We build packing lines and are a young company; our first machines go straight into customers' halls. We need a twin-arm load gripper with its own lift, which takes a load off the line, holds it while other goods run in beneath, and sets it down on them.

1. Payload 40 kg: a carton or wrapped stack, 600 mm long in the direction of travel (within 10 mm), up to 600 mm wide and 800 to 1,000 mm high. Its front and rear faces are smooth and closed; the top may be open. Squeeze it with no more than 200 N.
2. The load stops within 15 mm of the middle and up to 3 degrees askew, with 600 mm free before and behind it.
3. The conveyor deck is 1,100 mm above the floor. Raise the load at least 800 mm, and stop at any height.
4. The line runs along a wall, its centre 1,800 mm away. The machine stands between them and leaves a 500 mm service passage. When parked, it stays 400 mm clear of the line's centre.
5. At most 1,800 mm along the wall, 4,200 mm high and 600 kg. It may be bolted to the concrete floor, not to the wall.
6. One load every 20 seconds.
7. Supply: 400 V three-phase, 1.5 kW for the lift, and air at 6 bar. Cabinet, stop buttons and light curtain belong to the line.
8. At a stop, or on loss of power or air, nothing may fall. Without supply air, hold the load for 10 seconds so that it can be set down.
9. Dry hall with cardboard dust. Customers must be able to change wearing parts with hand tools, from standard stock.
10. Five machines a year, from a steel fabrication and machining shop. Its press brake takes 1,250 mm, and it makes no moulds or casting patterns.

---

**What the line asks for**

The gripped faces lie 600 mm apart along the wall. With length and stopping errors added, a face may stand 280 to 320 mm from the middle. Lifting at 2 m/s² takes 40 × (9.81 + 2) = 472 N. The arms must reach the line's centre, then clear it without backing into the passage.

| Question | Option | At the brief's limits | Result |
|---|---|---|---|
| Hold | Squeeze, friction 0.5 | 472 N a side with no margin | Over 200 N |
| | Suction on both faces | Force independent of squeeze | Chosen |
| Clear the line | Arms on a horizontal slide | 500 mm of retraction pushes their tails 500 mm behind the carriage | Blocks the passage |
| | One rigid pivot a side | The head tips back; its upper plate lands among the mast posts | Collides |
| | Parallelogram arms | Heads stay upright | Chosen |
| Lift | Air cylinder | 100 mm bore gives 4.7 kN for a 2.9 kN load, but the air is springy | Stops poorly at mid-height |
| | Rack, motor on carriage | Adds 19 kg and takes 400 V through the chain | Loses |
| | Two belts, motor on mast | Motor stands still | Chosen |

**Arms that fold up, not back**

Each side has two pivots 405 mm apart, at 1,730 and 2,135 mm above the floor with the lift at zero. The head pin stands 700 mm above its pivot and 100 mm forward. A quarter turn carries the suction plates 600 mm out and 800 mm down, to 807 mm in front of the pivots. The 100 mm offset keeps the upright linkage 8 degrees from dead centre, where arm and link would fall into line.

The upper links do the lifting. Half of 83 kg (40 kg load, about 43 kg of heads) at 0.70 m bends each 63.5 × 3.2 mm tube with 285 N m: 285,000 / 13,900 = 21 MPa. That is the plain tube; its weld to the hub, loaded 180 times an hour, still needs a fatigue sum. Two through shafts keep the sides in step.

**A soft touch, then suction**

The lips stand 681 mm apart when open and 531 mm at full grip. Each 200 mm plate can retreat 60 mm on a spring and swivel 5 degrees. At full grip, a face 320 mm from the middle pushes its plates back 55 mm, and one at 280 mm pushes them back 15 mm. At 24 N preload and 0.8 N/mm, the worst side sees 2 × 68 = 136 N.

Four plates with an effective 175 mm diameter give 5.8 kN at -60 kPa. Less the support rings' contact faces, 5.4 kN remains. At friction 0.5 that carries 2.7 kN, 5.7 times the need.

A profile rail carries each suction beam, so the grip cylinder only pushes. Half the load, at most 245 mm inboard, puts 20 × 9.81 × 0.245 = 48 N m on a runner rated for 330 N m; the beam's own weight adds a little.

**Force on each axis**

| Axis | Needs | Has |
|---|---|---|
| Lift | About 300 kg moving, loaded: 2.9 kN; 300 × 11.81 = 3.5 kN while speeding up at 2 m/s² | 4.5 N m × 50 × 0.9 / 0.0573 m = 3.5 kN steady; short peaks up to the gearbox limit, 6.1 kN |
| Swing | 83 × 9.81 × 0.70 = 570 N m, plus about 120 for arms and links | 2 × 2,720 N × 0.177 m = 960 N m |
| Grip, each side | 2 × 72 = 144 N at full spring travel | 1,170 N from a 50 mm bore |

The moving mass is an estimate to be weighed. The swing cylinders have 80 mm bore and 355 mm stroke. Cranks 250 mm long, 45 degrees below level when parked, use 354 mm of it.

**A mast that needs no wall**

Two 114.3 mm square posts, 720 mm apart, stand on eight M20 anchors. Heads and load, about 1 m in front, bend them by 83 × 9.81 × 0.995 = 810 N m, or 5.8 MPa in the pair; arms and carriage add to that. The section is chosen for stiffness: this load moves them nearly 2 mm forward at the highest pivot.

Four size 30 blocks run on two 1,720 mm rails. Two 75 mm AT10 belts turn on 36-tooth pulleys. One pulley is keyed; the other is clamped once both belts pull alike. At 3,200 rpm the lift runs at 64 rpm × 0.36 m = 0.38 m/s.

**Making five a year**

| Pieces | Material | Process and what it asks |
|---|---|---|
| Posts, cross tubes, arms, links | S235 tube | Sawn, notched or drilled, welded |
| Carriage plate, feet, cranks, brackets, keeper plates | S235 plate | Laser-cut; holes made after welding where position matters |
| Rail strips, block pads | S235 flat | Milled after welding, so distortion is cut away |
| Hubs, sleeves | S235 | Turned; hubs finish-bored after welding |
| Pivot shafts | C45 | Bright bar with milled keyways |
| Head angles, pin blocks, beams, holders | 6061-T6 | Sawn or laser-cut, beams and holders MIG-welded, then machined; each head fork reamed as a set |
| Crossbar, tie bar | 6063-T6 profile | Sawn to the measured gap |
| Stems; guides | 303 stainless; phosphor bronze | Turned, keyed against rotation |
| Chain trays | Galvanised DX51D | Laser and two bends, in two 725 mm lengths for the brake |
| Idler rollers; spring pockets | 6061-T6; acetal | Turned |

Aluminium heads matter because both lift and swing carry them. Motor, gearbox, belts, rails, bearings, hinge pins, cylinders, suction plates, ejectors and valves are bought.

**When air or power goes**

Two spring-applied rail brakes hold 4.0 kN against 2.9 kN, besides the motor's brake. Pilot check valves hold the arms in mid-swing, end locks hold them upright, and stops carry them when lowered. The ejectors suck without current and draw on a 10 litre tank behind a non-return valve, past the valve that vents the drives.

**Lines**

Motor and encoder cables stay on the mast. Two air hoses, switched 24 V and the field bus reach the carriage through a cable chain. A splitter and a sensor box on the tie bar serve both heads, with hose loops for swing and grip.

**Assembly and service**

Anchor the mast; fit rails, blocks and rail brakes, then drive and belts. Screw on the carriage and tension the belts. Add valves and chain, then shafts, arms and cylinders. Build each head on the bench and pin it on; fit its beam, then the remaining lines and the cover. Head pins come out with their keeper plates after two M5 screws; one M8 screw parts pin and plate. With the lift at zero, a hatch on the passage side opens on the valve terminal.

**Check against the brief**

- Payload: met by calculation, 5.7 times at friction 0.5; grip on real cartons to be tested.
- Squeeze: met, 136 N.
- Stopping errors: met by springs and swivels, 55 of 60 mm and 3 of 5 degrees; clearance still open. On their way down, the open plates pass the worst corner by 5 mm as drawn. Welding errors and the arms' sway come off that and have to be worked out; if they use it up, the grips need a longer stroke.
- Space before and behind: met; the heads need up to about 500 mm.
- Raise: met, 900 mm from a grip 200 mm below the carriage's zero. Any height: met by the servo drive.
- Passage: met, 583 mm. Parked clearance: met, 500 mm.
- Width: met, 1,600 mm. Height: met; the parked beams top out at 3,636 mm with the lift up, leaving over 500 mm for the hose loops.
- Mass: to be weighed. Adding up the pieces gives about 530 kg, without hoses and cables; these and the parts still missing have 70 kg left.
- Floor fixing: met, eight M20 anchors and nothing on the wall; their pull has to be worked out and checked against each hall's concrete.
- Cycle: about 13 s by adding the moves; to be tested.
- Supply: met, 1.5 kW motor, 400 V, 6 bar.
- Nothing falls: lift met, 1.4 times. Arms in mid-swing: missed, as only check valves hold them and seals leak more with age; leakage to be tested. Each swing cylinder needs a spring-applied rod lock. Its added length moves the cylinder's bracket down, past the end of the carriage's leg; a longer leg, the lock's holding force and its air line have to be worked out. Load: missed if supply air fails while power is off or the machine is stopped. The lift can't set the load down then, and it drops once the tank is empty. Each suction beam needs a ledge that springs under the raised load, and a spring-applied clamp on a longer rail to keep it there. Reach, clearance at set-down and added weight have to be worked out, and wrapped stacks tried on the ledges.
- Ten seconds without air: estimated at 12 s; to be tested.
- Dust: wipers fitted; the idlers' 6204 bearings have seals on both sides, as open ones would let the dust in; life to be tested.
- Standard wearing parts: met for belts, bearings, bushes, suction plates and hinge pins; missed for the stems, their guides, springs and spring pockets, which are made to drawing. Flanged pins would be too, so the hinge pins are 20 mm hardened shafting, ordered 107 or 53 mm long with an M8 thread in one end, and keeper plates hold them. Catalogue spring stems must replace the other four, with at most 200 / 2 = 100 N each at 55 mm and their side load checked. Hand-tool changes: to be tried on the first machine.
- Five a year: met, on general-purpose machines. Brake length: met, 725 of 1,250 mm. No moulds or patterns: met, as moulded and cast parts are bought.

One weak spot remains. A face more than 325 mm from the middle uses up the springs and takes the cylinder's full 1,170 N. The line must keep such loads out; whether it can is a question to its builders, still open.

**What can still come down**

The model that follows lacks the load's catch, the arms' locks and the catalogue stems. Until these are built in and tried, the machine can't be released. As the first machines go straight to customers, the open sums and tests above must also be finished before delivery.

design.py (build123d, millimetres) builds the pieces and their assembly, and ends with product, the parts list, where each made piece names the folder of its shop programs. Its other words: bodies: what moves as one, the first standing still; joins: how the copies of a body hold; joints: a tree, each at 0 in the pose drawn; stops: copies that meet at the end of a range; loops: pins that close a linkage; couples: gears, screws, belts and cables; springs: their two ends; cables: drawn only; order: each copy with the way it comes from, and how far; show: about six seconds of the product at work; stands: false if it is held, hung or bolted down; mounted: what a wall, door or bench holds; carries: the load of its use; yearly: how many are made in a year; spec: the ratings, loads, sizes and flows of such a product; drives: what moves each axis; tools: tool points with their payload. Part 1 of 5:

FILE: design.py
"""Twin-arm pallet load gripper: two parallelogram arms with facing suction plates, on a belt-driven lift mast.

x points to the conveyor, y along the wall, z up. The lower arm pivot lies at x = 0.
"""
from math import atan2, cos, degrees, radians, sin, sqrt, tan
from typing import NamedTuple

from build123d import *


SIDES = (-1, 1)  # near, far
X, Y, Z = (1, 0, 0), (0, 1, 0), (0, 0, 1)
NX, NY, NZ = (-1, 0, 0), (0, -1, 0), (0, 0, -1)

# ---- Stock and standards
SHEET, THIN, LIGHT, MEDIUM, FIRM, STOUT, HEAVY, THICK, MASSIVE = 1.9, 3.04, 4.76, 6.35, 7.94, 9.53, 12.7, 15.88, 19.05
WALL, TUBE_R = 3.175, 6.35
VENT = 5
G18, G14, G38, G12 = (9.728, 0.907), (13.157, 1.337), (16.662, 1.337), (20.955, 1.814)  # ISO 228 pipe threads
PITCH = {3: 0.5, 4: 0.7, 5: 0.8, 6: 1, 8: 1.25, 10: 1.5, 12: 1.75, 16: 2, G18[0]: G18[1]}
TAP_DRILL = {4: 3.3, 5: 4.2, 6: 5, 8: 6.8, 10: 8.5, 12: 10.2, 16: 14, G18[0]: 8.8}
CLEAR = {4: 4.5, 5: 5.5, 6: 6.6, 8: 9, 10: 11, 12: 13.5, 16: 17.5, 20: 22}
SINK = {5: 11.2, 8: 17.92, 10: 22.4}  # ISO 10642 heads
WASHERS = {8: (8.4, 16, 1.6), 10: (10.5, 20, 2), 12: (13, 24, 2.5), 16: (17, 30, 3)}  # ISO 7089
NUTS = {4: (7, 5), 5: (8, 6.2), 6: (10, 7), 16: (24, 14.8)}  # ISO 10511 lock nuts; M16: ISO 4032
ELBOW_UP, ELBOW_OUT, ELBOW_STEP = 15, 24, 17  # push-in fittings
SOCKET_D, SOCKET_L, NIPPLE_L = {3: 10, 4: 10, 6: 15, 7: 15, 8: 14, 9: 15}, 10, 16  # collets and keyed M8 and M12 plugs, by their line's diameter
DOWEL_D, DOWEL_L, DOWEL_HOLE = 6, 30, 5.98  # ISO 2338 m6, pressed in
LEAD_IN = 0.5

# ---- Axes
PIVOT_Z, PIVOT_GAP = 1730, 405
UPPER_Z = PIVOT_Z + PIVOT_GAP
ARM_Y = 700
REACH_X, REACH_Z = 100, 700  # from a pivot to its head pin
SWING = 90
LIFT_DOWN, LIFT_UP = 300, 700
OVERRUN = 50  # from each end of the lift's working range to its buffer: room to brake from full speed
GRIP_STROKE, CUP_TRAVEL, CUP_TILT = 75, 60, 5
PAYLOAD = 40

# ---- Shafts, DIN 6885 keys and UCP207-22 pillow blocks
SHAFT_D, SHAFT_BORE, SHAFT_CHAMFER = 34.925, 34.95, 0.7
KEY_W, KEY_H, KEY_L, KEY_DEPTH, KEYWAY_TO = 10, 8, 70, 5, 20.8
PILLOW_H, PILLOW_L, PILLOW_W, PILLOW_FOOT, PILLOW_BOLTS, PILLOW_D = 47.6, 167, 48, 18, 127, 94
INSERT_D, INSERT_SHORT, INSERT_LONG, INSERT_SCREW, INSERT_TURNS = 47, 17.5, 25.4, 20.5, (-60, 60)
PILLOW_Y = 546
PILLOW_DOWELS = [(s * 76, s * 13) for s in SIDES]  # along and across the foot; they hold the pivots' gap within 0.2

# ---- Carriage; heights count from the lower pivot
PLATE_X = -PILLOW_H
PLATE_BACK = PLATE_X - HEAVY
PLATE_Y, LEG_Y, OPENING_Y, UPRIGHT_Y, EAR_Y = 800, 590, 420, 600, 490
LEG_Z, BAND_Z, SHOULDER_Z, SLANT_Z, TOP_Z, EAR_Z = -408, -115, 25, 210, 470, 495
WINDOW_Z, WINDOW_Y, MULLION_Y = (-25, 340), 430, (110, 215)
RIB_DEPTH, RIB_FOOT_Z = 50.8, -280
PANEL_W, PANEL_H, PANEL_Z, PANEL_SCREWS = 430, 150, 195, (360, 100)
EAR_T = 7  # fixing ears of the bought boxes and valves
REGULATOR_UP, REGULATOR_OUT, REGULATOR_SCREWS, TERMINAL_SCREWS = 45, 28, (60, 0), (186, 128)
TERMINAL = (170, 116, 42)
# The sockets in its bottom and top: the line's diameter, and y; those in its sides follow the loom
TERMINAL_ENDS = {-1: {"bus": (9, -70), "valves": (7, -48), "hold": (8, -26), "far port": (8, 10), "air": (8, 37)},
                 1: {"shut": (8, -42), "open": (8, -20), "hold": (8, 5), "sensors": (6, 40)}}
DUCT_Y, DUCT_Z, DUCT_SIZE, DUCT_SCREWS = 260, 160, (40, 440, 25), (0, 410)
PIPE_D, PIPE_WALL, PIPE_R, FITTING_L = 15.875, 1.5, 40, 20
PIPE_Y, PIPE_Z, PIPE_RUN, PIPE_RISE, PIPE_STAND, PIPE_CLAMP_Y = 90, 92, 520, 150, 36, (160, 470)
CLAMP_W, CLAMP_L, CLAMP_SCREWS, CLAMP_STAND = 30, 42, 26, 16.5  # DIN 3015 group 2
FEELER_Y, FEELER_Z, FEELER_SCREWS = -578, -436, [(-628, -390), (-604, -390)]
FEELER_AIM, FEELER_R, FEELER_TAB = 30, 5, (56, 30)  # the bracket's tab turns the load sensor to the lowered suction plates
SWITCH, SWITCH_SCREWS, SWITCH_GRIP = (40, 22, 16), 16, 11.5

# ---- Size 30 profile rails
RAIL_W, RAIL_H, RAIL_L, RAIL_PITCH, RAIL_GRIP = 28, 26, 1720, 80, 14
BLOCK_W, BLOCK_L, BLOCK_H, BLOCK_GAP, BLOCK_SCREWS = 60, 97, 45, 6, (40, 40)
BLOCK_Z, BLOCK_PAD, BLOCK_ACCESS = (-70, PIVOT_GAP), (63.5, 74, HEAVY), 15
BRAKE, BRAKE_DOWN, BRAKE_SCREWS, BRAKE_PAD_DOWN, BRAKE_PORT = (90, 60), 89, (22, 22), 115, 34  # a rail brake under each upper block
RAIL_X = PLATE_BACK - BLOCK_PAD[2] - BLOCK_H
STRIP_W = 38.1

# ---- Mast
POST, POST_WALL, POST_R, POST_Y = 114.3, 4.76, 9.5, 360
POST_TOP, RUN_OUT = 2975, 20  # the rails end short of the caps, so that the cutter of their seats can run out
POST_FRONT = RAIL_X - HEAVY
POST_X, POST_BACK, POST_SIDE = POST_FRONT - POST / 2, POST_FRONT - POST, POST_Y + POST / 2
RAIL_Z = POST_TOP - RUN_OUT - RAIL_L / 2
RAIL_SCREWS = [(0, RAIL_PITCH * (k + 0.5)) for k in range(-11, 11)]
DRIVE_BEARINGS = (-POST_Y, POST_Y, 0)  # the middle one takes most of the belts' pull
FOOT_SIZE, ANCHORS, GUSSET = (440, 220), (370, 160), (150, 250)
CAP_L = 170
TUBE = 63.5  # cross tubes, arms and links
CROSS_L = 2 * POST_Y - POST
COVER_SIZE, COVER_Z, COVER_PITCH = (760, 2080), 1840, 500
HATCH, HATCH_OPENING, HATCH_SCREWS, CLINCH_HOLE = (220, 320), (190, 260), (140, 290), 5.4  # behind the valve terminal
SUPPLY_SIZE, SUPPLY_Z = (240, 490), 645
BOX_UP, BOX_ENTRY, BOX_SCREWS, SERVICE_UP, SERVICE_SCREWS = -155, 10, (210, 100), 55, (160, 60)
SERVICE, EARTH, LUG_T, LUG_L = (140, 46, 56), (108, -5), 1, 24
CHECK_L, PRESSURE_ACROSS, PRESSURE_L = 28, 45, 45  # non-return valve and pressure switch
SAFETY, SAFETY_UP, SAFETY_SCREWS = (100, 56, 56), 195, (120, 60)
SAFETY_ACROSS = (SAFETY[0] - SERVICE[0]) / 2 - CHECK_L
TANK, TANK_FOOT, TANK_SCREWS = (206, 340, 118), 8, (0, 400)  # diameter, length and height of its axis
TANK_PORTS = {s: (0, s * (TANK[1] / 2 + 10), TANK[2]) for s in SIDES}
SENSOR_ARM, SHORT_ARM, SENSOR_ARM_WALL = (130, 120), (110, 65), 3  # run and rise
SENSOR_SEATS, SENSOR_TAILS = [(-105, 960), (-65, 992)], (-47, -22)  # x and z of the clamps; x of the near tubes' open ends
CLAMP_PAD, CLAMP_PAD_AT = (130, 80), (-110, 976)
PHOTOCELL_AIM, PHOTOCELL_SEAT = 16, 18  # they look between the carriage's legs, inward at the load
CAM, CAM_Y, CAM_Z, OVERTRAVEL = (50.8, 15.875, 100), -404, (-75, 410), 3  # the cams trip their switches just past the working range
LIMIT_ACROSS = -42
LIMIT_Z = (PIVOT_Z + CAM_Z[0] - CAM[2] / 2 - LIFT_DOWN - OVERTRAVEL, PIVOT_Z + CAM_Z[1] + CAM[2] / 2 + LIFT_UP + OVERTRAVEL)

# ---- Lift drive: AT10 belts on 36-tooth pulleys
BELT_Y, BELT_W, BELT_BACK = 138, 75, 2
TEETH, TOOTH_PITCH, PULLEY_D, PULLEY_W, PULLEY_HUB = 36, 10, 112.8, 84, 16
LOCKING_D, LOCKING_L = 60, 45  # the far pulley's locking bush
BELT_BLOCK_W, BELT_BLOCK_T, BELT_BLOCK_Z, BELT_BLOCK_SCREWS = 114.3, 60.325, (-235, -30), (70, 0)
BELT_PLATE, BELT_PLATE_ACROSS, BELT_PLATE_Z = (110, 200, 15), 45, (-210, -160, -110, -60)
BELT_FACE = PLATE_BACK - BELT_BLOCK_T
BELT_X = BELT_FACE - BELT_BACK - PULLEY_D / 2
DRIVE_Z = POST_TOP + THICK + PILLOW_H
REDUCER, REDUCER_W, REDUCER_SCREWS, REDUCER_TOP, RATIO = 150, 100, (110, 110), 150, 50
TORQUE_ARM, TORQUE_BUSH, TORQUE_CORE, HOLLOW_L = 250, (25, 20), (16, 24), 104  # bush and its core: diameter, length
TORQUE_Y = -POST_SIDE - HEAVY - TORQUE_CORE[1] / 2
REDUCER_Y = TORQUE_Y - HEAVY / 2 - REDUCER_W / 2
DRIVE_SHAFT_Y = (REDUCER_Y - HOLLOW_L / 2, 400)
DRIVE_SLEEVE_L = -REDUCER_Y - HOLLOW_L / 2 - POST_Y - INSERT_LONG
MOTOR, MOTOR_L, MOTOR_FLANGE, MOTOR_SPIGOT, MOTOR_PCD, MOTOR_SHAFT = 130, 230, 12, 110, 145, 22
IDLER_Z, IDLER_TUBE_Z, IDLER_W, IDLER_FLANGE_D, IDLER_FLANGE, IDLER_BORE = 995, 815, 82.6, 122, 3, 41
FORK, FORK_H, FORK_L, FORK_PIN, SHIMS = 101.6, 114.3, 63.5, 88, (20.2, 28, 3)
BALL_BEARING, BEARING_SEAT = (20, 47, 14), 46.985  # 6204, in an N7 seat
STOP_Y, STOP_H, STOP_TONGUE, STOP_ARCH = 240, 40, 70, 88
STOP_X = BELT_FACE - BELT_PLATE[2] - HEAVY / 2
BUFFER_D, BUFFER_H, BUFFER_POST, BUFFER_CAP, BUFFER_OFFSET, MOUNTING_PAD = 50, 40, 50.8, 76, 13, 60
BUFFER_POST_X = BELT_X + TUBE / 2 + BUFFER_POST / 2
LOW_BUFFER_Z = PIVOT_Z + BELT_BLOCK_Z[0] - LIFT_DOWN - BUFFER_H
HIGH_BUFFER_Z = PIVOT_Z + BELT_BLOCK_Z[1] + LIFT_UP + OVERRUN + BUFFER_H
BUFFER_POST_L = LOW_BUFFER_Z - HEAVY - IDLER_TUBE_Z + TUBE / 2
CROSS_Z = (330, HIGH_BUFFER_Z + HEAVY + TUBE / 2, POST_TOP - TUBE / 2)

# ---- Cable chain in its perforated tray
TRAY_X, TRAY_Z, TRAY_W, TRAY_H, TRAY_L, TRAY_R = -410, 1095, 100, 76, 725, 2.5
TRAY_Y = -POST_SIDE - MEDIUM - TRAY_W / 2
TRAY_ROWS, TRAY_SLOT, TRAY_PITCH = (20, 54), (26, 7), 50
TRAY_FIXINGS, TRAY_BRACKET_L = (85, 640), 220
CHAIN_W, CHAIN_H, CHAIN_R, CHAIN_PITCH = 73, 35, 55, 46
CHAIN_X = TRAY_X + TRAY_ROWS[0]
CHAIN_FIXED, CHAIN_MOVING = (655, 685), (60, 90)  # screws: up the upper tray, above the lower pivot
ZONE_SWITCH, ZONE_SLOT = (58, 575), (27, 4.5)  # out from the tray's back and up the upper tray; the slot sets its gap
CHAIN_ARM_Y = TRAY_Y - TRAY_W / 2 - 2
CHAIN_ARM_H, FLAG_X, FLAG_W, FLAG_Z = 60, -327, 38, 450

# ---- Clamps and ties for the lines; each line is (diameter, place across its clamp)
LINE_CLAMP_W, LINE_CLAMP_H, TIE_W, TIE_T = 20, 19, 4.8, 1.2
RISER_X, RISER_STAND, RISER_SCREWS = -298, 7, (88, 0)
RISER_FOOT = 1020  # the lines come into their clamps' plane under the chain's lowest loop
RISER_LINES = {"hold": (8, -33), "air": (10, -20), "valves": (7, -7), "bus": (9, 5), "motor": (12, 19), "encoder": (8, 33)}
CHAIN_LANES = {"hold": 17, "air": 6, "valves": -5, "bus": -16}
FEED_Y, FEED_Z, FEED_SCREWS = (-445, -198), 65, (70, 0)
FEED_LINES = {"air": (10, -21), "hold": (8, -6), "valves": (7, 7), "bus": (9, 20)}
LOOM_Y, LOOM_STAND, LOOM_SCREWS = (-455, -198, 198, 455), 9.5, (118, 0)
LOOM_LINES = {"rail brake": (4, 49), "upper port": (8, 35), "upper pilot": (4, 21), "lower port": (8, 7), "lower pilot": (4, -7),
              "upper switch": (3, -20), "lower switch": (3, -34), "load sensor": (4, -48)}
CLIP_LINES, CLIP_SCREWS = {"hose": (8, 5), "cable": (4, -6)}, (32, 0)
CLIPS = [(10, 440), (-516, -200), (-516, -55)]  # for the ejectors' hose, and twice for the load sensor's cable
LINK_TIES, BAR_TIE_Y, TIE_ROOM = (300, 620), (-520, -320, 520), 12.5
VACUUM_DROP = 130  # an upper plate's hose hangs so far under its elbow: slack for the grip's whole stroke

# ---- Arms and links
HUB_BORE, HUB_D, HUB_L, HUB_Y = 35, 69.85, 90, 665
END_WASHER_D, END_WASHER_T, SLEEVE_D, SLEEVE_BORE = 57, 8, 44.45, 35.4
SLEEVE_L = HUB_Y - PILLOW_Y - INSERT_LONG
PIVOT_SHAFT_L = 2 * (HUB_Y + HUB_L)  # the end washers seat on the shaft; the inserts are set against the sleeves last
FOOT_H, FOOT_FROM, FOOT_TO, FOOT_BUFFER_X, FOOT_BUFFER_D = 50.8, 27, 234, 205, 25
FOOT_BUFFER_H, BUFFER_SEAT = 16, 32
EYE_W, EYE_BASE, EYE_TIP = 57.15, 38, 24
BUSH_SEAT, BUSH_D, BUSH_L, BUSH_FLANGE_D, BUSH_FLANGE = 23, 23.05, 21.5, 30, 1.5
BUSH_BORE = 20.08  # closes to 20.03 in its seat, which leaves the pin 0.04 of play
ARM_L = REACH_Z - FOOT_H / 2 - EYE_BASE
LINK_OFFSET = TUBE / 2 + EYE_BASE
LINK_ALONG = sqrt(REACH_X**2 + REACH_Z**2 - LINK_OFFSET**2)
LINK_LEAN = degrees(atan2(REACH_X, REACH_Z) - atan2(LINK_OFFSET, LINK_ALONG))
LINK_FROM, LINK_TO = 20, 736
CAP_LAND = 2
CROSSBAR_Z, CROSSBAR_CELL, CROSSBAR_EARS = 345, 40, 62
TIE_ALONG, TIE_CELL, TIE_EARS = 88, 30, 35
END_PLATE_T, END_MARGIN = HEAVY, 13
BAR_L = 2 * (ARM_Y - TUBE / 2 - HEAVY - END_PLATE_T)
SPLITTER_Y, SPLITTER, SPLITTER_SCREWS, SLOT_NUT_L = -30, (50.8, 50.8, 38.1), 36, 60
GALLERIES = {"shut": (-11, 10), "open": (-11, 28), "hold": (11, 24)}  # up the link, and forward of the tie bar
SENSOR_BOX_Y, SENSOR_BOX, SENSOR_BOX_PITCH = 330, (130, 30, 22), 20

# ---- Swing cylinders, ISO 15552, 80 x 355
CRANK_L, CRANK_DROP, CRANK_W, CRANK_TIP_R = 250, 45, 56, 22
CRANK_X, CRANK_Z = -CRANK_L * cos(radians(CRANK_DROP)), UPPER_Z - CRANK_L * sin(radians(CRANK_DROP))
BORE, ROD_D, STROKE, CYLINDER, CYLINDER_CAP, CYLINDER_EYE = 80, 25, 355, 93, 44, 36
CYLINDER_L = 128 + STROKE
ROD_OUT, ROD_SET, ROD_NUT, ROD_EYE = 46, 2, 10, 77  # the rod's stand-out, thread left for setting, M20 x 1.5 lock nut, ISO 8139 eye
CYLINDER_PINS = CYLINDER_EYE + CYLINDER_L + ROD_OUT + ROD_SET + ROD_NUT + ROD_EYE
CYLINDER_Z = CRANK_Z - CYLINDER_PINS
CYLINDER_PORTS = (CYLINDER_EYE + 20, CYLINDER_EYE + CYLINDER_L - 20)
CYLINDER_SWITCHES, SWITCH_GROOVE_X, GROOVE_DEPTH, GROOVE_ENTRY, GRUB_AT = (100, 454), 22, 4.5, 280, 9
EYE_T, CLEVIS_GAP = 25, 26
BRACKET_SIZE, BRACKET_Z, BRACKET_SCREWS, BRACKET_SCREW_Z = (112, 125), -388, (82, 35), -362

# ---- Pins of stock shafting, each screwed to a keeper plate that two M5 screws hold
PIN_D, PIN_FIT, PIN_LONG, PIN_SHORT, KEEPER_D, PIN_SCREWS = 20, 19.99, 107, 53, 42, (31, 0)

# ---- Heads
HEAD_Z = PIVOT_Z + REACH_Z + PIVOT_GAP / 2
HEAD_L, HEAD_CHEEK, HEAD_WEB, HEAD_FACE, HEAD_GAP = 460, 88.9, 114.3, 56, 67
HEAD_X, HEAD_Y = REACH_X + HEAD_FACE, ARM_Y + HEAD_GAP / 2 + HEAVY
PIN_BLOCK_T, PIN_BLOCK_W, PIN_BLOCK_L, PIN_BLOCK_END, PIN_BLOCK_SCREWS = 25.4, 76.2, 115, 25, (0, 67)
PIN_BLOCK_DOWELS, FORK_LEAD = (-16, 48), 1.5
PIN_BLOCK_IN = HEAVY + HEAD_GAP + PIN_BLOCK_T / 2
HEAD_GRIP, CLEVIS_GRIP = HEAVY + HEAD_GAP + PIN_BLOCK_T, CLEVIS_GAP + 2 * HEAVY
GRIP_T, GRIP_W, GRIP_L, GRIP_Y, GRIP_BORE, GRIP_RODS = 64, 148, 125, 640, 50, 55
GRIP_X, SPACER_W = HEAD_X + MASSIVE + GRIP_T / 2, 101.6
GRIP_SCREW_IN, GRIP_SCREW_UP, GRIP_SCREW_SINK, GRIP_PORT = (28, 76), 34, 15.5, (52, 16)
GRIP_FRONT, GRIP_PISTON, GRIP_ROD_L = 17, 20, 150
GRIP_SWITCH = GRIP_FRONT + GRIP_STROKE + GRIP_PISTON / 2  # over the piston when the grip is open
YOKE_GAP, YOKE_T, YOKE_SCREWS = 4, 16, (38, 60)
YOKE_NECK, YOKE_RIM, YOKE_CHAMFER = (11.5, 3.4), (17.5, 2.6), 0.3  # a collar's diameters and lengths
YOKE_FLOAT = 0.5  # the collars let the beam float on the yoke
EJECTOR, EJECTOR_Z, EJECTOR_IN, EJECTOR_SCREWS, GAUGE_Z = (22, 200), -32, 41, 100, 130

# ---- A size 25 profile rail behind each suction beam carries it and its load
SLIDE_W, SLIDE_H, SLIDE_L, SLIDE_Y, SLIDE_GRIP = 23, 22, 170, 545, 13
SLIDE_SCREWS = [(0, 60 * k) for k in (-1, 0, 1)]
RUNNER, RUNNER_GAP, RUNNER_FLANGE, RUNNER_SCREWS = (70, 84, 36), 5.5, 14, (57, 45)
RUNNER_PAD = (76.2, 60, HEAVY)
CARRIER_W, CARRIER_T, CARRIER_SEAT, CARRIER_DOWELS = 88.9, 37.5, (634, 728), (650, 716)

# ---- Suction beams
BEAM, BEAM_Z, ACCESS_D, YOKE_ACCESS = 69.85, (-335, 300), 14, 19
BEAM_Y = GRIP_Y - YOKE_GAP - YOKE_T - BEAM / 2
SLIDE_X = GRIP_X - BEAM / 2 - RUNNER_PAD[2] - RUNNER[2]
CARRIER_STEP = HEAD_X - HEAVY - SLIDE_X
CUP_Z = (-262, 143)
HOLDER_BOLTS = [(x, z) for z in (-40, 125) for x in (-20, 20)]
HOLDER_T, FRAME_L, FRAME_H, FRAME_T = STOUT, 170, 127, 76.2
HOLDER_Y = BEAM_Y - BEAM / 2
FRAME_BACK = HOLDER_Y - HOLDER_T
FRAME_Y = FRAME_BACK - FRAME_T
GUIDE_D, GUIDE_PILOT, GUIDE_FLANGE_D, GUIDE_FLANGE, GUIDE_PCD, GUIDE_SEAT = 33.9, 55, 63, 7, 48, 34
GUIDE_L = GUIDE_PILOT + GUIDE_FLANGE
STEM_BORE, STEM_D, COLLAR_D, COLLAR_T, SPIGOT_D, SPIGOT_L = 25, 24.94, 30.5, 5, 25, 20
STEM_KEY_W, STEM_KEY_L, STEM_KEY_DEPTH, STEM_KEYWAY_W, GUIDE_KEYWAY_W, GUIDE_KEYWAY_TO = 5, 50, 3, 4.96, 5.1, 14.8
SPRING_D, SPRING_WIRE, SPRING_COILS, SPRING_FREE = 30, 2, 8, 120
POCKET_D, POCKET_SEAT, POCKET_L = 38.1, 38.4, 66.5  # the spring lies in a pocket inside the beam
POCKET_BORE, POCKET_FLOOR, POCKET_LEAD = 32, 2.5, 1
POCKET_Y = BEAM_Y + BEAM / 2 - WALL
SPRING_Y = POCKET_Y - POCKET_FLOOR
SPRING_L = SPRING_Y - FRAME_Y - GUIDE_PILOT - COLLAR_T
SWIVEL_D, SWIVEL_FLANGE, SWIVEL_RUBBER, SWIVEL_SOCKET, SWIVEL_STUD = 32, 5, 7, 15, 14
SWIVEL_BALL, SWIVEL_CENTRE, SWIVEL_NECK = 20, 8, 11
SWIVEL_L = SWIVEL_FLANGE + SWIVEL_RUBBER + SWIVEL_SOCKET
CUP_D, CUP_DISC_D, CUP_HUB, CUP_DISC, CUP_H, CUP_PORT = 200, 176, 10, 8, 30, 72
CUP_RINGS, CUP_RING_H, CUP_CHANNELS, CUP_CHANNEL_W = (60, 44, 28), 1.5, 6, 4  # support rings by radius, and the channels across them
STEM_Y = FRAME_Y - GUIDE_FLANGE - CUP_TRAVEL
CUP_Y = STEM_Y - SWIVEL_L


# ---- Holes and placing
class Holes(NamedTuple):
    """Holes of one size in one face. kind: cut (with the outline), drilled, tapped or reamed."""
    kind: str
    d: float
    points: list
    along: tuple
    depth: float
    sink: float = 0
    blind: bool = False

    @property
    def core(self):
        return TAP_DRILL[self.d] if self.kind == "tapped" else self.d

    @property
    def drilled_depth(self):
        return self.depth + 3 * PITCH.get(self.d, 1) if self.blind else self.depth


def at(x=0, y=0, z=0, up=Z, right=None):
    """A place: its origin, and where its own z and x point."""
    return Plane((x, y, z), right or (Y if up[0] and not up[1] else Z if up[0] else X), up).location


def grid(pitches, centre=(0, 0)):
    """The corners of a rectangle; two points if one pitch is 0."""
    across, up = (sorted({-p / 2, p / 2}) for p in pitches)
    return [(centre[0] + u, centre[1] + v) for v in up for u in across]


def ring(pcd, count, start=0):
    return [(pcd / 2 * cos(radians(start + 360 * k / count)), pcd / 2 * sin(radians(start + 360 * k / count))) for k in range(count)]


def through(kind, d, points, thickness, sink=0):
    """Holes through a flat piece, from its top face."""
    return Holes(kind, d, [(x, y, thickness) for x, y in points], NZ, thickness, sink)


def drill(*sets):
    """Cuts holes into the part that is being built."""
    for holes in sets:
        up = tuple(-a for a in holes.along)
        with Locations(*[at(*p, up=up) for p in holes.points]):
            Cylinder(holes.d / 2, holes.depth, align=HANGING, mode=Mode.SUBTRACT)
            if holes.sink:
                Cone(holes.d / 2, holes.sink / 2, (holes.sink - holes.d) / 2, align=HANGING, mode=Mode.SUBTRACT)
            if holes.blind:
                Cylinder(holes.core / 2, holes.drilled_depth, align=HANGING, mode=Mode.SUBTRACT)
                with Locations((0, 0, -holes.drilled_depth)):
                    Cone(0, holes.core / 2, holes.core / 2 / tan(radians(59)), align=HANGING, mode=Mode.SUBTRACT)


STANDING, HANGING = (Align.CENTER, Align.CENTER, Align.MIN), (Align.CENTER, Align.CENTER, Align.MAX)


def tube_section(w, h, wall=WALL, r=TUBE_R):
    with BuildSketch() as section:
        RectangleRounded(w, h, r)
        RectangleRounded(w - 2 * wall, h - 2 * wall, r - wall, mode=Mode.SUBTRACT)
    return section.sketch


def outline(points, r=0):
    """A polygon, with all its corners rounded by r."""
    area = sum(a[0] * b[1] - b[0] * a[1] for a, b in zip(points, [*points[1:], points[0]]))
    with BuildSketch() as shape:
        Polygon(*(points if area > 0 else points[::-1]), align=None)
        if r:
            fillet(shape.vertices(), r)
    return shape.sketch


def both_sides(half):
    """The points of an outline that is symmetric about its y axis."""
    return [*half, *[(-x, y) for x, y in reversed(half)]]


def rectangular_plate(w, h, thickness, holes=(), r=3):
    with BuildPart() as plate:
        with BuildSketch():
            RectangleRounded(w, h, r)
        extrude(amount=thickness)
        drill(*holes)
    return plate.part


def turned(profile, holes=()):
    """A piece revolved about z from (radius, height) points."""
    with BuildPart() as piece:
        revolve(Plane.XZ * outline(profile), Axis.Z)
        drill(*holes)
    return piece.part


def chamfered_ring(bore, d, length, c=LEAD_IN):
    a, b = bore / 2, d / 2
    return [(a + c, 0), (b - c, 0), (b, c), (b, length - c), (b - c, length), (a + c, length), (a, length - c), (a, c)]


def keyway_section(to=KEYWAY_TO, w=KEY_W):
    with BuildSketch() as section:
        Rectangle(to, w, align=(Align.MIN, Align.CENTER))
    return section.sketch


# ---- Mast
POST_L = POST_TOP - MASSIVE
COVER_SCREWS = [(y, k * COVER_PITCH) for y in (-POST_Y, POST_Y) for k in range(-2, 3)]
POST_HOLES = [
    Holes("tapped", 4, [(-POST / 2, 0, COVER_Z + z - MASSIVE) for y, z in COVER_SCREWS if y > 0], X, POST_WALL),
    Holes("tapped", 4, [(POST / 2, y, z - MASSIVE) for h in LIMIT_Z for y, z in grid((0, SWITCH_SCREWS), (LIMIT_ACROSS, h))], NX, POST_WALL),
    Holes("drilled", CLEAR[8], [(POST / 2, 0, RAIL_Z + z - MASSIVE) for _, z in RAIL_SCREWS], NX, POST_WALL),  # room for the rail strip's tap
    Holes("drilled", VENT, [(-POST / 2, 0, 400)], X, POST_WALL)]


def make_post():
    with BuildPart() as post:
        extrude(tube_section(POST, POST, POST_WALL, POST_R), POST_L)
        drill(*POST_HOLES)
    return post.part


def make_foot_plate():  # four M20 anchors
    return rectangular_plate(*FOOT_SIZE, MASSIVE, [through("cut", CLEAR[20], grid(ANCHORS), MASSIVE)], r=15)


def make_gusset():
    (w, h), nose = GUSSET, 15
    with BuildPart() as gusset:
        extrude(outline([(nose, 0), (w, 0), (w, nose), (nose, h), (0, h), (0, nose)]), STOUT)
    return gusset.part


POST_CAP_HOLES = [through("tapped", 12, grid((PILLOW_BOLTS, 0)), THICK)]


def make_post_cap():
    return rectangular_plate(CAP_L, POST, THICK, POST_CAP_HOLES, r=POST_R)


CROSS_TUBE_HOLES = [Holes("drilled", VENT, [(-TUBE / 2, 0, CROSS_L / 2)], X, WALL)]
IDLER_TUBE_HOLES = [Holes("drilled", CLEAR[16], [(0, TUBE / 2, CROSS_L / 2 + s * BELT_Y) for s in SIDES], NY, TUBE)]


def make_cross_tube(holes=CROSS_TUBE_HOLES):
    with BuildPart() as tube:
        extrude(tube_section(TUBE, TUBE), CROSS_L)
        drill(*holes)
    return tube.part


def make_idler_tube():
    return make_cross_tube(IDLER_TUBE_HOLES)


def make_buffer_post():
    with BuildPart() as post:
        extrude(tube_section(BUFFER_POST, BUFFER_POST), BUFFER_POST_L)
    return post.part


BUFFER_CAP_HOLES = [through("tapped", 10, [(-BUFFER_OFFSET, 0)], HEAVY)]
MOUNTING_PAD_HOLES = [through("tapped", 10, [(0, 0)], HEAVY)]


def make_buffer_cap():
    return rectangular_plate(BUFFER_CAP, BUFFER_CAP, HEAVY, BUFFER_CAP_HOLES, r=6)


def make_mounting_pad():  # for the upper buffer and the air tank
    return rectangular_plate(MOUNTING_PAD, MOUNTING_PAD, HEAVY, MOUNTING_PAD_HOLES, r=6)


RAIL_STRIP_HOLES = [through("tapped", 8, RAIL_SCREWS, HEAVY)]


def make_rail_strip():  # seat and shoulder for the rail are milled and tapped after welding
    with BuildPart() as strip:
        Box(STRIP_W, RAIL_L, THICK, align=STANDING)
        with Locations((RAIL_W / 2, 0, HEAVY)):
            Box(STRIP_W, RAIL_L, THICK, align=(Align.MAX, Align.CENTER, Align.MIN), mode=Mode.SUBTRACT)
        drill(*RAIL_STRIP_HOLES)
    return strip.part


SUPPLY_SCREWS = grid(BOX_SCREWS, (0, BOX_UP)) + grid(SERVICE_SCREWS, (0, SERVICE_UP)) + grid(SAFETY_SCREWS, (SAFETY_ACROSS, SAFETY_UP))
SUPPLY_PLATE_HOLES = [through("tapped", 5, SUPPLY_SCREWS, MEDIUM), through("tapped", 6, [EARTH], MEDIUM)]


def make_supply_plate():
    return rectangular_plate(*SUPPLY_SIZE, MEDIUM, SUPPLY_PLATE_HOLES, r=10)


TRAY_BRACKET_HOLES = [through("drilled", CLEAR[6], [(x, 0) for x in TRAY_ROWS], MEDIUM),
                      through("tapped", 5, grid(RISER_SCREWS, (RISER_X - TRAY_X, 0)), MEDIUM)]


def make_tray_bracket():
    with BuildPart() as bracket:
        Box(TRAY_BRACKET_L, STRIP_W, MEDIUM, align=(Align.MIN, Align.CENTER, Align.MIN))
        drill(*TRAY_BRACKET_HOLES)
    return bracket.part


HATCH_UP = PIVOT_Z + PANEL_Z - COVER_Z
BACK_COVER_HOLES = [through("cut", CLEAR[4] + 0.5, COVER_SCREWS, SHEET), through("cut", CLINCH_HOLE, grid(HATCH_SCREWS, (0, HATCH_UP)), SHEET)]


def make_back_cover():
    with BuildPart() as cover:
        with BuildSketch():
            RectangleRounded(*COVER_SIZE, 8)
            with Locations((0, HATCH_UP)):
                RectangleRounded(*HATCH_OPENING, 15, mode=Mode.SUBTRACT)
        extrude(amount=SHEET)
        drill(*BACK_COVER_HOLES)
    return cover.part


def make_hatch():  # opens on the valve terminal's lamps, overrides and sockets
    return rectangular_plate(*HATCH, SHEET, [through("cut", CLEAR[4] + 0.5, grid(HATCH_SCREWS), SHEET)], r=8)


# Round holes in the tray's flanges, by side: distance from the back, place along the tray, diameter
TRAY_HOLES = {-1: [(TRAY_ROWS[0], z, CLEAR[6]) for z in CHAIN_FIXED],
              1: [(x, z, CLEAR[6]) for x in TRAY_ROWS for z in TRAY_FIXINGS]}


def tray_slots(side):
    """Two staggered rows of slots in a flange, which keep clear of its round holes."""
    slots = [(x, z) for row, x in enumerate(TRAY_ROWS) for z in range(TRAY_PITCH * (1 + row) // 2, TRAY_L - TRAY_SLOT[0] + 2, TRAY_PITCH)]
    taken = [hole[:2] for hole in TRAY_HOLES[side]] + [ZONE_SWITCH] * (side < 0)
    return [(x, z) for x, z in slots if all(abs(x - u) > 16 or abs(z - v) > 22 for u, v in taken)]


TRAY_BACK_SLOTS = [(x, z) for x in (-TRAY_W / 4, TRAY_W / 4) for z in range(TRAY_PITCH, TRAY_L - TRAY_PITCH // 2, TRAY_PITCH)]


def make_chain_tray():  # in two lengths, as the brake is 1250 long
    with BuildPart() as tray:
        with BuildSketch(Plane.XZ) as section:
            Rectangle(TRAY_W, TRAY_H, align=(Align.CENTER, Align.MIN))
            fillet(section.vertices().group_by(Axis.Y)[0], TRAY_R + SHEET)
            with Locations((0, SHEET + TRAY_H)):
                RectangleRounded(TRAY_W - 2 * SHEET, 2 * TRAY_H, TRAY_R, mode=Mode.SUBTRACT)
        extrude(amount=-TRAY_L)
        with BuildSketch():
            with Locations(*TRAY_BACK_SLOTS):
                SlotOverall(*TRAY_SLOT, rotation=90)
        extrude(amount=SHEET, mode=Mode.SUBTRACT)
        for side in SIDES:
            with BuildSketch(Plane.YZ.offset(side * TRAY_W / 2)):
                with Locations(*[(z, x) for x, z in tray_slots(side)]):
                    SlotOverall(*TRAY_SLOT)
                for x, z, d in TRAY_HOLES[side]:
                    with Locations((z, x)):
                        Circle(d / 2)
                if side < 0:
                    with Locations(ZONE_SWITCH[::-1]):
                        SlotOverall(*ZONE_SLOT, rotation=90)
            extrude(amount=-side * SHEET, mode=Mode.SUBTRACT)
    return tray.part


def bent_pipe(run, rise, wall=PIPE_WALL):
    """A pipe that runs along x, and turns up along y."""
    with BuildPart() as pipe:
        with BuildLine() as path:
            FilletPolyline((0, 0), (run, 0), (run, rise), radius=PIPE_R)
        with BuildSketch(Plane.YZ):
            Circle(PIPE_D / 2)
            Circle(PIPE_D / 2 - wall, mode=Mode.SUBTRACT)
        sweep(path=path.line)
    return pipe.part


CLAMP_PAD_HOLES = [through("tapped", 6, [p for x, z in SENSOR_SEATS for p in grid((0, CLAMP_SCREWS), (x - CLAMP_PAD_AT[0], z - CLAMP_PAD_AT[1]))],
                           FIRM)]


def make_clamp_pad():
    return rectangular_plate(*CLAMP_PAD, FIRM, CLAMP_PAD_HOLES, r=6)


def make_sensor_arm():
    return bent_pipe(*SENSOR_ARM, SENSOR_ARM_WALL)


def make_short_sensor_arm():
    return bent_pipe(*SHORT_ARM, SENSOR_ARM_WALL)


# ---- Lift drive
DRIVE_KEYS = (REDUCER_Y, -BELT_Y)
PIVOT_KEYS = [s * (HUB_Y + HUB_L / 2) for s in SIDES]
PIVOT_SHAFT_HOLES = [Holes("tapped", 16, [(0, s * PIVOT_SHAFT_L / 2, 0)], (0, -s, 0), 28, blind=True) for s in SIDES]


def keyed_shaft(start, end, keys, holes=()):
    """Bright bar along y, with closed keyways on top."""
    with BuildPart() as shaft:
        with BuildSketch(Plane.XZ.offset(-start)):
            Circle(SHAFT_D / 2)
        extrude(amount=start - end)
        chamfer(shaft.edges().filter_by(GeomType.CIRCLE), SHAFT_CHAMFER)
        with BuildSketch(Plane.XY.offset(SHAFT_D / 2)):
            with Locations(*[(0, y) for y in keys]):
                SlotOverall(KEY_L, KEY_W, rotation=90)
        extrude(amount=-KEY_DEPTH, mode=Mode.SUBTRACT)
        drill(*holes)
    return shaft.part


DRIVE_SHAFT_HOLES = [Holes("tapped", 16, [(0, DRIVE_SHAFT_Y[0], 0)], Y, 28, blind=True)]


def make_drive_shaft():
    return keyed_shaft(*DRIVE_SHAFT_Y, DRIVE_KEYS, DRIVE_SHAFT_HOLES)


def make_drive_sleeve():  # with an end washer, it keeps the gearbox in its place on the shaft
    return turned(chamfered_ring(SLEEVE_BORE, SLEEVE_D, DRIVE_SLEEVE_L))


TORQUE_ARM_HOLES = [through("cut", 62, [(0, 0)], HEAVY), through("tapped", 10, grid(REDUCER_SCREWS), HEAVY),
                    through("reamed", TORQUE_BUSH[0], [(0, -TORQUE_ARM)], HEAVY, TORQUE_BUSH[0] + 2 * LEAD_IN)]


def make_torque_arm():  # the gearbox rides on the shaft alone; this arm and its rubber bush only keep it from turning
    half, nose = REDUCER / 2, 25
    with BuildPart() as arm:
        extrude(outline(both_sides([(nose, -TORQUE_ARM - nose), (half, -half), (half, half)]), 12), HEAVY)
        drill(*TORQUE_ARM_HOLES)
    return arm.part


def make_idler_roller():  # a seat for a 6204 bearing at each end
    seat, depth, rim, tread = BEARING_SEAT / 2, BALL_BEARING[2], IDLER_FLANGE_D / 2, PULLEY_D / 2
    end = [(IDLER_BORE / 2, depth), (seat, depth), (seat, LEAD_IN), (seat + LEAD_IN, 0), (rim - LEAD_IN, 0), (rim, LEAD_IN), (rim, IDLER_FLANGE),
           (tread, IDLER_FLANGE)]
    return turned([*end, *[(r, IDLER_W - z) for r, z in reversed(end)]])


IDLER_FORK_HOLES = [Holes("reamed", PIN_D, [(0, FORK / 2, FORK_PIN)], NY, FORK, PIN_D + 2 * LEAD_IN),
                    Holes("drilled", CLEAR[16], [(0, 0, 0)], Z, MEDIUM),
                    Holes("tapped", 5, [(x, FORK / 2, FORK_PIN) for x, _ in grid(PIN_SCREWS)], NY, MEDIUM)]


def make_idler_fork():
    with BuildPart() as fork:
        Box(FORK_L, FORK, FORK_H, align=STANDING)
        with Locations((0, 0, MEDIUM)):
            Box(FORK_L, FORK - 2 * MEDIUM, FORK_H, align=STANDING, mode=Mode.SUBTRACT)
        drill(*IDLER_FORK_HOLES)
    return fork.part


# ---- Carriage
BLOCK_POINTS = [p for s in SIDES for z in BLOCK_Z for p in grid(BLOCK_SCREWS, (s * POST_Y, z))]
PILLOW_POINTS = [p for z in (0, PIVOT_GAP) for s in SIDES for p in grid((0, PILLOW_BOLTS), (s * PILLOW_Y, z))]
BELT_BLOCK_POINTS = [p for s in SIDES for p in grid(BELT_BLOCK_SCREWS, (s * BELT_Y, BLOCK_Z[0]))]
BRACKET_POINTS = [p for s in SIDES for p in grid(BRACKET_SCREWS, (s * ARM_Y, BRACKET_SCREW_Z))]
PIPE_CLAMP_POINTS = [p for y in PIPE_CLAMP_Y for p in grid((0, CLAMP_SCREWS), (y, PIPE_Z))]
PANEL_POINTS, DUCT_POINTS = grid(PANEL_SCREWS, (0, PANEL_Z)), grid(DUCT_SCREWS, (DUCT_Y, DUCT_Z))
DOWEL_POINTS = [(s * PILLOW_Y + across, z - along) for z in (0, PIVOT_GAP) for s in SIDES for along, across in PILLOW_DOWELS]
LINE_POINTS = [*[p for y in LOOM_Y for p in grid(LOOM_SCREWS[::-1], (y, PANEL_Z))],
               *[p for y in FEED_Y for p in grid(FEED_SCREWS[::-1], (y, FEED_Z))], *[p for clip in CLIPS for p in grid(CLIP_SCREWS, clip)]]
CARRIAGE_PLATE_HOLES = [
    through("drilled", BLOCK_ACCESS, BLOCK_POINTS, HEAVY),
    through("reamed", DOWEL_HOLE, DOWEL_POINTS, HEAVY, DOWEL_D + 2 * LEAD_IN),
    through("drilled", CLEAR[10], BELT_BLOCK_POINTS, HEAVY, SINK[10]),
    through("drilled", CLEAR[10], BRACKET_POINTS, HEAVY),
    through("tapped", 12, PILLOW_POINTS, HEAVY),
    through("tapped", 6, PANEL_POINTS + PIPE_CLAMP_POINTS + FEELER_SCREWS, HEAVY),
    through("tapped", 5, DUCT_POINTS + LINE_POINTS, HEAVY)]


def make_carriage_plate():
    half = [(OPENING_Y, BAND_Z), (LEG_Y, LEG_Z), (PLATE_Y, LEG_Z), (PLATE_Y, SHOULDER_Z), (UPRIGHT_Y, SLANT_Z), (UPRIGHT_Y, EAR_Z), (EAR_Y, EAR_Z),
            (EAR_Y, TOP_Z)]
    windows = [(-WINDOW_Y, -MULLION_Y[1]), (-MULLION_Y[0], MULLION_Y[0]), (MULLION_Y[1], WINDOW_Y)]
    with BuildPart() as plate:
        with BuildSketch():
            add(outline(both_sides(half), 7))
            for left, right in windows:
                with Locations(((left + right) / 2, sum(WINDOW_Z) / 2)):
                    RectangleRounded(right - left, WINDOW_Z[1] - WINDOW_Z[0], 10, mode=Mode.SUBTRACT)
        extrude(amount=HEAVY)
        drill(*CARRIAGE_PLATE_HOLES)
    return plate.part


BLOCK_PAD_HOLES = [through("drilled", CLEAR[8], grid(BLOCK_SCREWS), BLOCK_PAD[2])]
BRAKE_PAD_HOLES = [*BLOCK_PAD_HOLES, through("drilled", CLEAR[8], grid(BRAKE_SCREWS, (0, -BRAKE_DOWN)), BLOCK_PAD[2])]


def make_block_pad(down=BLOCK_PAD[1] / 2, holes=BLOCK_PAD_HOLES):  # all four pads are faced in one plane on the welded carriage
    w, length, t = BLOCK_PAD
    with BuildPart() as pad:
        with Locations((0, -down)):
            Box(w, down + length / 2, t, align=(Align.CENTER, Align.MIN, Align.MIN))
        drill(*holes)
    return pad.part


def make_brake_pad():  # for an upper block and its rail brake
    return make_block_pad(BRAKE_PAD_DOWN, BRAKE_PAD_HOLES)


LEG_RIB_L, UPRIGHT_RIB_L = SHOULDER_Z - LEG_Z, TOP_Z - RIB_FOOT_Z


def make_leg_rib(length=LEG_RIB_L):
    with BuildPart() as rib:
        Box(RIB_DEPTH, HEAVY, length, align=STANDING)
    return rib.part


def make_upright_rib():
    return make_leg_rib(UPRIGHT_RIB_L)


def make_limit_cam():
    with BuildPart() as cam:
        Box(*CAM)
    return cam.part


CHAIN_ARM_HOLES = [through("drilled", CLEAR[6], [(CHAIN_X + 2 * CHAIN_R, z) for z in CHAIN_MOVING], STOUT)]


def make_chain_arm():  # tows the chain; its upright flag works the zone switch
    half, front, top = CHAIN_ARM_H / 2, CHAIN_X + 2 * CHAIN_R + CHAIN_H / 2, CHAIN_MOVING[1] + 20
    with BuildPart() as arm:
        with BuildSketch() as shape:
            add(outline([(PLATE_BACK, -half), (PLATE_BACK, half), (front, half), (front, top), (FLAG_X + FLAG_W, top), (FLAG_X + FLAG_W, FLAG_Z),
                         (FLAG_X, FLAG_Z), (FLAG_X, -half)]))
            fillet(shape.vertices().sort_by(Axis.X)[:-2], 6)
        extrude(amount=STOUT)
        drill(*CHAIN_ARM_HOLES)
    return arm.part


BELT_PLATE_POINTS = [(s * BELT_PLATE_ACROSS, z) for z in BELT_PLATE_Z for s in SIDES]
BELT_BLOCK_HOLES = [
    Holes("tapped", 10, [(x, z, BELT_BLOCK_T) for x, z in grid(BELT_BLOCK_SCREWS, (0, BLOCK_Z[0]))], NZ, 21, blind=True),
    Holes("tapped", 8, [(x, z, 0) for x, z in BELT_PLATE_POINTS], Z, 18, blind=True)]


def make_belt_block():
    with BuildPart() as block:
        with Locations((0, sum(BELT_BLOCK_Z) / 2)):
            Box(BELT_BLOCK_W, BELT_BLOCK_Z[1] - BELT_BLOCK_Z[0], BELT_BLOCK_T, align=STANDING)
        drill(*BELT_BLOCK_HOLES)
    return block.part


STOP_POINTS = [(s * BELT_Y + x, z) for s in SIDES for x, z in BELT_PLATE_POINTS[:2]]
STOP_PLATE_HOLES = [through("drilled", CLEAR[8], STOP_POINTS, HEAVY)]


def make_stop_plate():  # the crown of its arch meets the lower buffer, its tongue the upper one
    (low, high), arch, flank = BELT_BLOCK_Z, STOP_ARCH / 2, BELT_Y - BELT_PLATE[0] / 2 - 2
    crown = low + OVERRUN
    with BuildPart() as plate:
        extrude(outline(both_sides([(arch, crown), (arch, low), (STOP_Y, low), (STOP_Y, low + STOP_H), (flank, low + STOP_H), (flank, crown + STOP_H),
                                    (STOP_TONGUE / 2, crown + 2 * STOP_H), (STOP_TONGUE / 2, high)]), 6), HEAVY)
        drill(*STOP_PLATE_HOLES)
    return plate.part


VALVE_PANEL_HOLES = [through("drilled", CLEAR[6], grid(PANEL_SCREWS), STOUT),
                     through("tapped", 5, grid(REGULATOR_SCREWS, (0, REGULATOR_UP)) + grid(TERMINAL_SCREWS), STOUT)]


def make_valve_panel():
    return rectangular_plate(PANEL_W, PANEL_H, STOUT, VALVE_PANEL_HOLES, r=6)


# The middle of the bracket's tab, on its front face
FEELER_SEAT = Pos(FEELER_Y, FEELER_Z, -FEELER_R) * Rot(0, FEELER_AIM, 0) * Pos(FEELER_TAB[0] / 2, 0, FEELER_R + LIGHT)
SENSOR_BRACKET_HOLES = [Holes("tapped", 4, [tuple((FEELER_SEAT * Pos(x, y)).position) for x, y in grid((SWITCH_SCREWS, 0))],
                              tuple(-FEELER_SEAT.z_axis.direction), LIGHT)]


def sensor_bracket_outline(tip):
    (left, top), (right, _), margin = *FEELER_SCREWS, 12
    low, high = FEELER_Z - FEELER_TAB[1] / 2, FEELER_Z + FEELER_TAB[1] / 2
    with BuildSketch() as shape:
        add(outline([(left - margin, top + margin), (left - margin, low), (tip, low), (tip, high), (right + margin, high),
                     (right + margin, top + margin)]))
        fillet(shape.vertices().sort_by(Axis.X)[:-2], 4)
        with Locations(*FEELER_SCREWS):
            Circle(CLEAR[6] / 2, mode=Mode.SUBTRACT)
    return shape.sketch


def make_sensor_bracket():
    with BuildPart() as bracket:
        extrude(sensor_bracket_outline(FEELER_Y), LIGHT)
        revolve(bracket.faces().sort_by(Axis.X)[-1], Axis((FEELER_Y, 0, -FEELER_R), Y), FEELER_AIM)
        with Locations(FEELER_SEAT):
            Box(*FEELER_TAB, LIGHT, align=HANGING)
        drill(*SENSOR_BRACKET_HOLES)
    return bracket.part


def make_air_pipe():
    return bent_pipe(PIPE_RUN, PIPE_RISE)


BRACKET_BASE_HOLES = [through("tapped", 10, grid(BRACKET_SCREWS, (0, BRACKET_SCREW_Z - BRACKET_Z)), THICK)]


def pin_seat(x):
    return [through("reamed", PIN_D, [(x, 0)], HEAVY, PIN_D + 2 * LEAD_IN), through("tapped", 5, grid(PIN_SCREWS, (x, 0)), HEAVY)]


BRACKET_CHEEK_HOLES = pin_seat(0)


def make_bracket_base():
    return rectangular_plate(*BRACKET_SIZE, THICK, BRACKET_BASE_HOLES, r=8)


def make_bracket_cheek():  # origin on the cylinder's rear pin
    base, r, high = PLATE_BACK - THICK - CRANK_X, CRANK_TIP_R, 78
    with BuildPart() as cheek:
        with BuildSketch():
            add(outline([(0, -r), (base - 40, -r), (base, 8 - r), (base, high), (base - 12, high), (base - 42, r), (0, r)]))
            Circle(r)
        extrude(amount=HEAVY)
        drill(*BRACKET_CHEEK_HOLES)
    return cheek.part

# ---- Arms and links
def make_pivot_shaft():
    return keyed_shaft(-PIVOT_SHAFT_L / 2, PIVOT_SHAFT_L / 2, PIVOT_KEYS, PIVOT_SHAFT_HOLES)


def make_hub():
    with BuildPart() as hub:
        revolve(Plane.XZ * outline(chamfered_ring(HUB_BORE, HUB_D, HUB_L, 1)), Axis.Z)
        extrude(keyway_section(), HUB_L, mode=Mode.SUBTRACT)
    return hub.part


def make_sleeve():
    return turned(chamfered_ring(SLEEVE_BORE, SLEEVE_D, SLEEVE_L))


def make_end_washer():
    return turned(chamfered_ring(CLEAR[16], END_WASHER_D, END_WASHER_T))


def saddled_tube(w, start, end, holes):
    """A tube along x, whose first end is notched to sit on a hub."""
    with BuildPart() as tube:
        extrude(Plane.YZ.offset(start) * tube_section(w, TUBE), end - start)
        Cylinder(HUB_D / 2, TUBE, mode=Mode.SUBTRACT)
        drill(*holes)
    return tube.part


ARM_FOOT_HOLES = [Holes("drilled", d, [(x, -FOOT_H / 2, 0)], Y, WALL) for d, x in ((CLEAR[8], FOOT_BUFFER_X), (VENT, REACH_X))]
BUFFER_SEAT_HOLES = [through("tapped", 6, [(0, 0)], MEDIUM)]
LINK_TUBE_HOLES = [Holes("drilled", VENT, [(200, TUBE / 2, 0)], NY, WALL)]
ARM_TUBE_HOLES = [Holes("drilled", VENT, [(-TUBE / 2, 0, 30)], X, WALL)]


def make_arm_foot():
    return saddled_tube(FOOT_H, FOOT_FROM, FOOT_TO, ARM_FOOT_HOLES)


def make_buffer_seat():
    return rectangular_plate(BUFFER_SEAT, BUFFER_SEAT, MEDIUM, BUFFER_SEAT_HOLES)


def make_link_tube():
    return saddled_tube(TUBE, LINK_FROM, LINK_TO, LINK_TUBE_HOLES)


def make_arm_tube():
    with BuildPart() as tube:
        extrude(tube_section(TUBE, TUBE), ARM_L)
        drill(*ARM_TUBE_HOLES)
    return tube.part


def tube_cap(w, h):
    return rectangular_plate(w - 2 * CAP_LAND, h - 2 * CAP_LAND, THIN, r=TUBE_R - CAP_LAND)


def make_foot_cap():
    return tube_cap(FOOT_H, TUBE)


def make_link_cap():
    return tube_cap(TUBE, TUBE)


EYE_BLOCK_HOLES = [Holes("reamed", BUSH_SEAT, [(0, TUBE / 2, 0)], NY, TUBE, BUSH_SEAT + 2 * LEAD_IN)]


def make_eye_block():  # origin on the head pin
    with BuildPart() as block:
        with Locations((0, 0, -EYE_BASE)):
            Box(EYE_W, TUBE, EYE_BASE + EYE_TIP, align=STANDING)
        drill(*EYE_BLOCK_HOLES)
    return block.part


CRANK_HOLES = pin_seat(CRANK_L)


def make_crank():  # origin on the upper pivot
    root = sqrt((HUB_D / 2)**2 - (CRANK_W / 2 - 3)**2)
    with BuildPart() as crank:
        with BuildSketch():
            add(outline([(root, -CRANK_W / 2), (CRANK_L, -CRANK_TIP_R), (CRANK_L, CRANK_TIP_R), (root, CRANK_W / 2)]))
            with Locations((CRANK_L, 0)):
                Circle(CRANK_TIP_R)
            Circle(HUB_D / 2, mode=Mode.SUBTRACT)
        extrude(amount=HEAVY)
        drill(*CRANK_HOLES)
    return crank.part


def slotted_outline(cell, cores):
    """The outline of a T-slot profile with one slot on each face of each cell; slot 8 in a cell of 40."""
    k, half = cell / 40, cell / 2
    slot = [(4, 0), (4, 4.3), (10, 4.3), (10, 6.5), (4.5, 12)]
    slot = [(-u * k, v * k) for u, v in slot] + [(u * k, v * k) for u, v in reversed(slot)]
    points, long = [], half + cores[-1]
    for (ux, uy), length, depth, middles in (((1, 0), half, long, [0]), ((0, 1), long, half, cores), ((-1, 0), half, long, [0]),
                                             ((0, -1), long, half, cores)):
        face = [(2 * k - length, 0), *[(m + u, v) for m in middles for u, v in slot], (length - 2 * k, 0)]
        points += [(ux * u + uy * (depth - v), uy * u - ux * (depth - v)) for u, v in face]
    return points


CROSSBAR_CORES, TIE_CORES = [-CROSSBAR_CELL / 2, CROSSBAR_CELL / 2], [0]
CROSSBAR_VOID = both_sides([(4, -12), (12, -5.5), (16, -5.5), (16, 5.5), (12, 5.5), (4, 12)])


def core_threads(cores):
    return [Holes("tapped", 8, [(0, y, (1 + s) * BAR_L / 2) for y in cores], (0, 0, -s), 22) for s in SIDES]


def slotted_bar(cell, cores, voids=()):
    with BuildPart() as bar:
        with BuildSketch():
            add(outline(slotted_outline(cell, cores)))
            with Locations(*[(0, y) for y in cores]):
                Circle(TAP_DRILL[8] / 2, mode=Mode.SUBTRACT)
            for void in voids:
                add(outline(void), mode=Mode.SUBTRACT)
        extrude(amount=BAR_L)
        drill(*core_threads(cores))
    return bar.part


def make_crossbar():
    return slotted_bar(CROSSBAR_CELL, CROSSBAR_CORES, [CROSSBAR_VOID])


def make_tie_bar():
    return slotted_bar(TIE_CELL, TIE_CORES)


def end_plate_holes(cores, ears):
    return [through("drilled", CLEAR[8], [(0, y) for y in cores], END_PLATE_T, SINK[8]),
            through("drilled", CLEAR[8], grid((0, 2 * ears)), END_PLATE_T)]
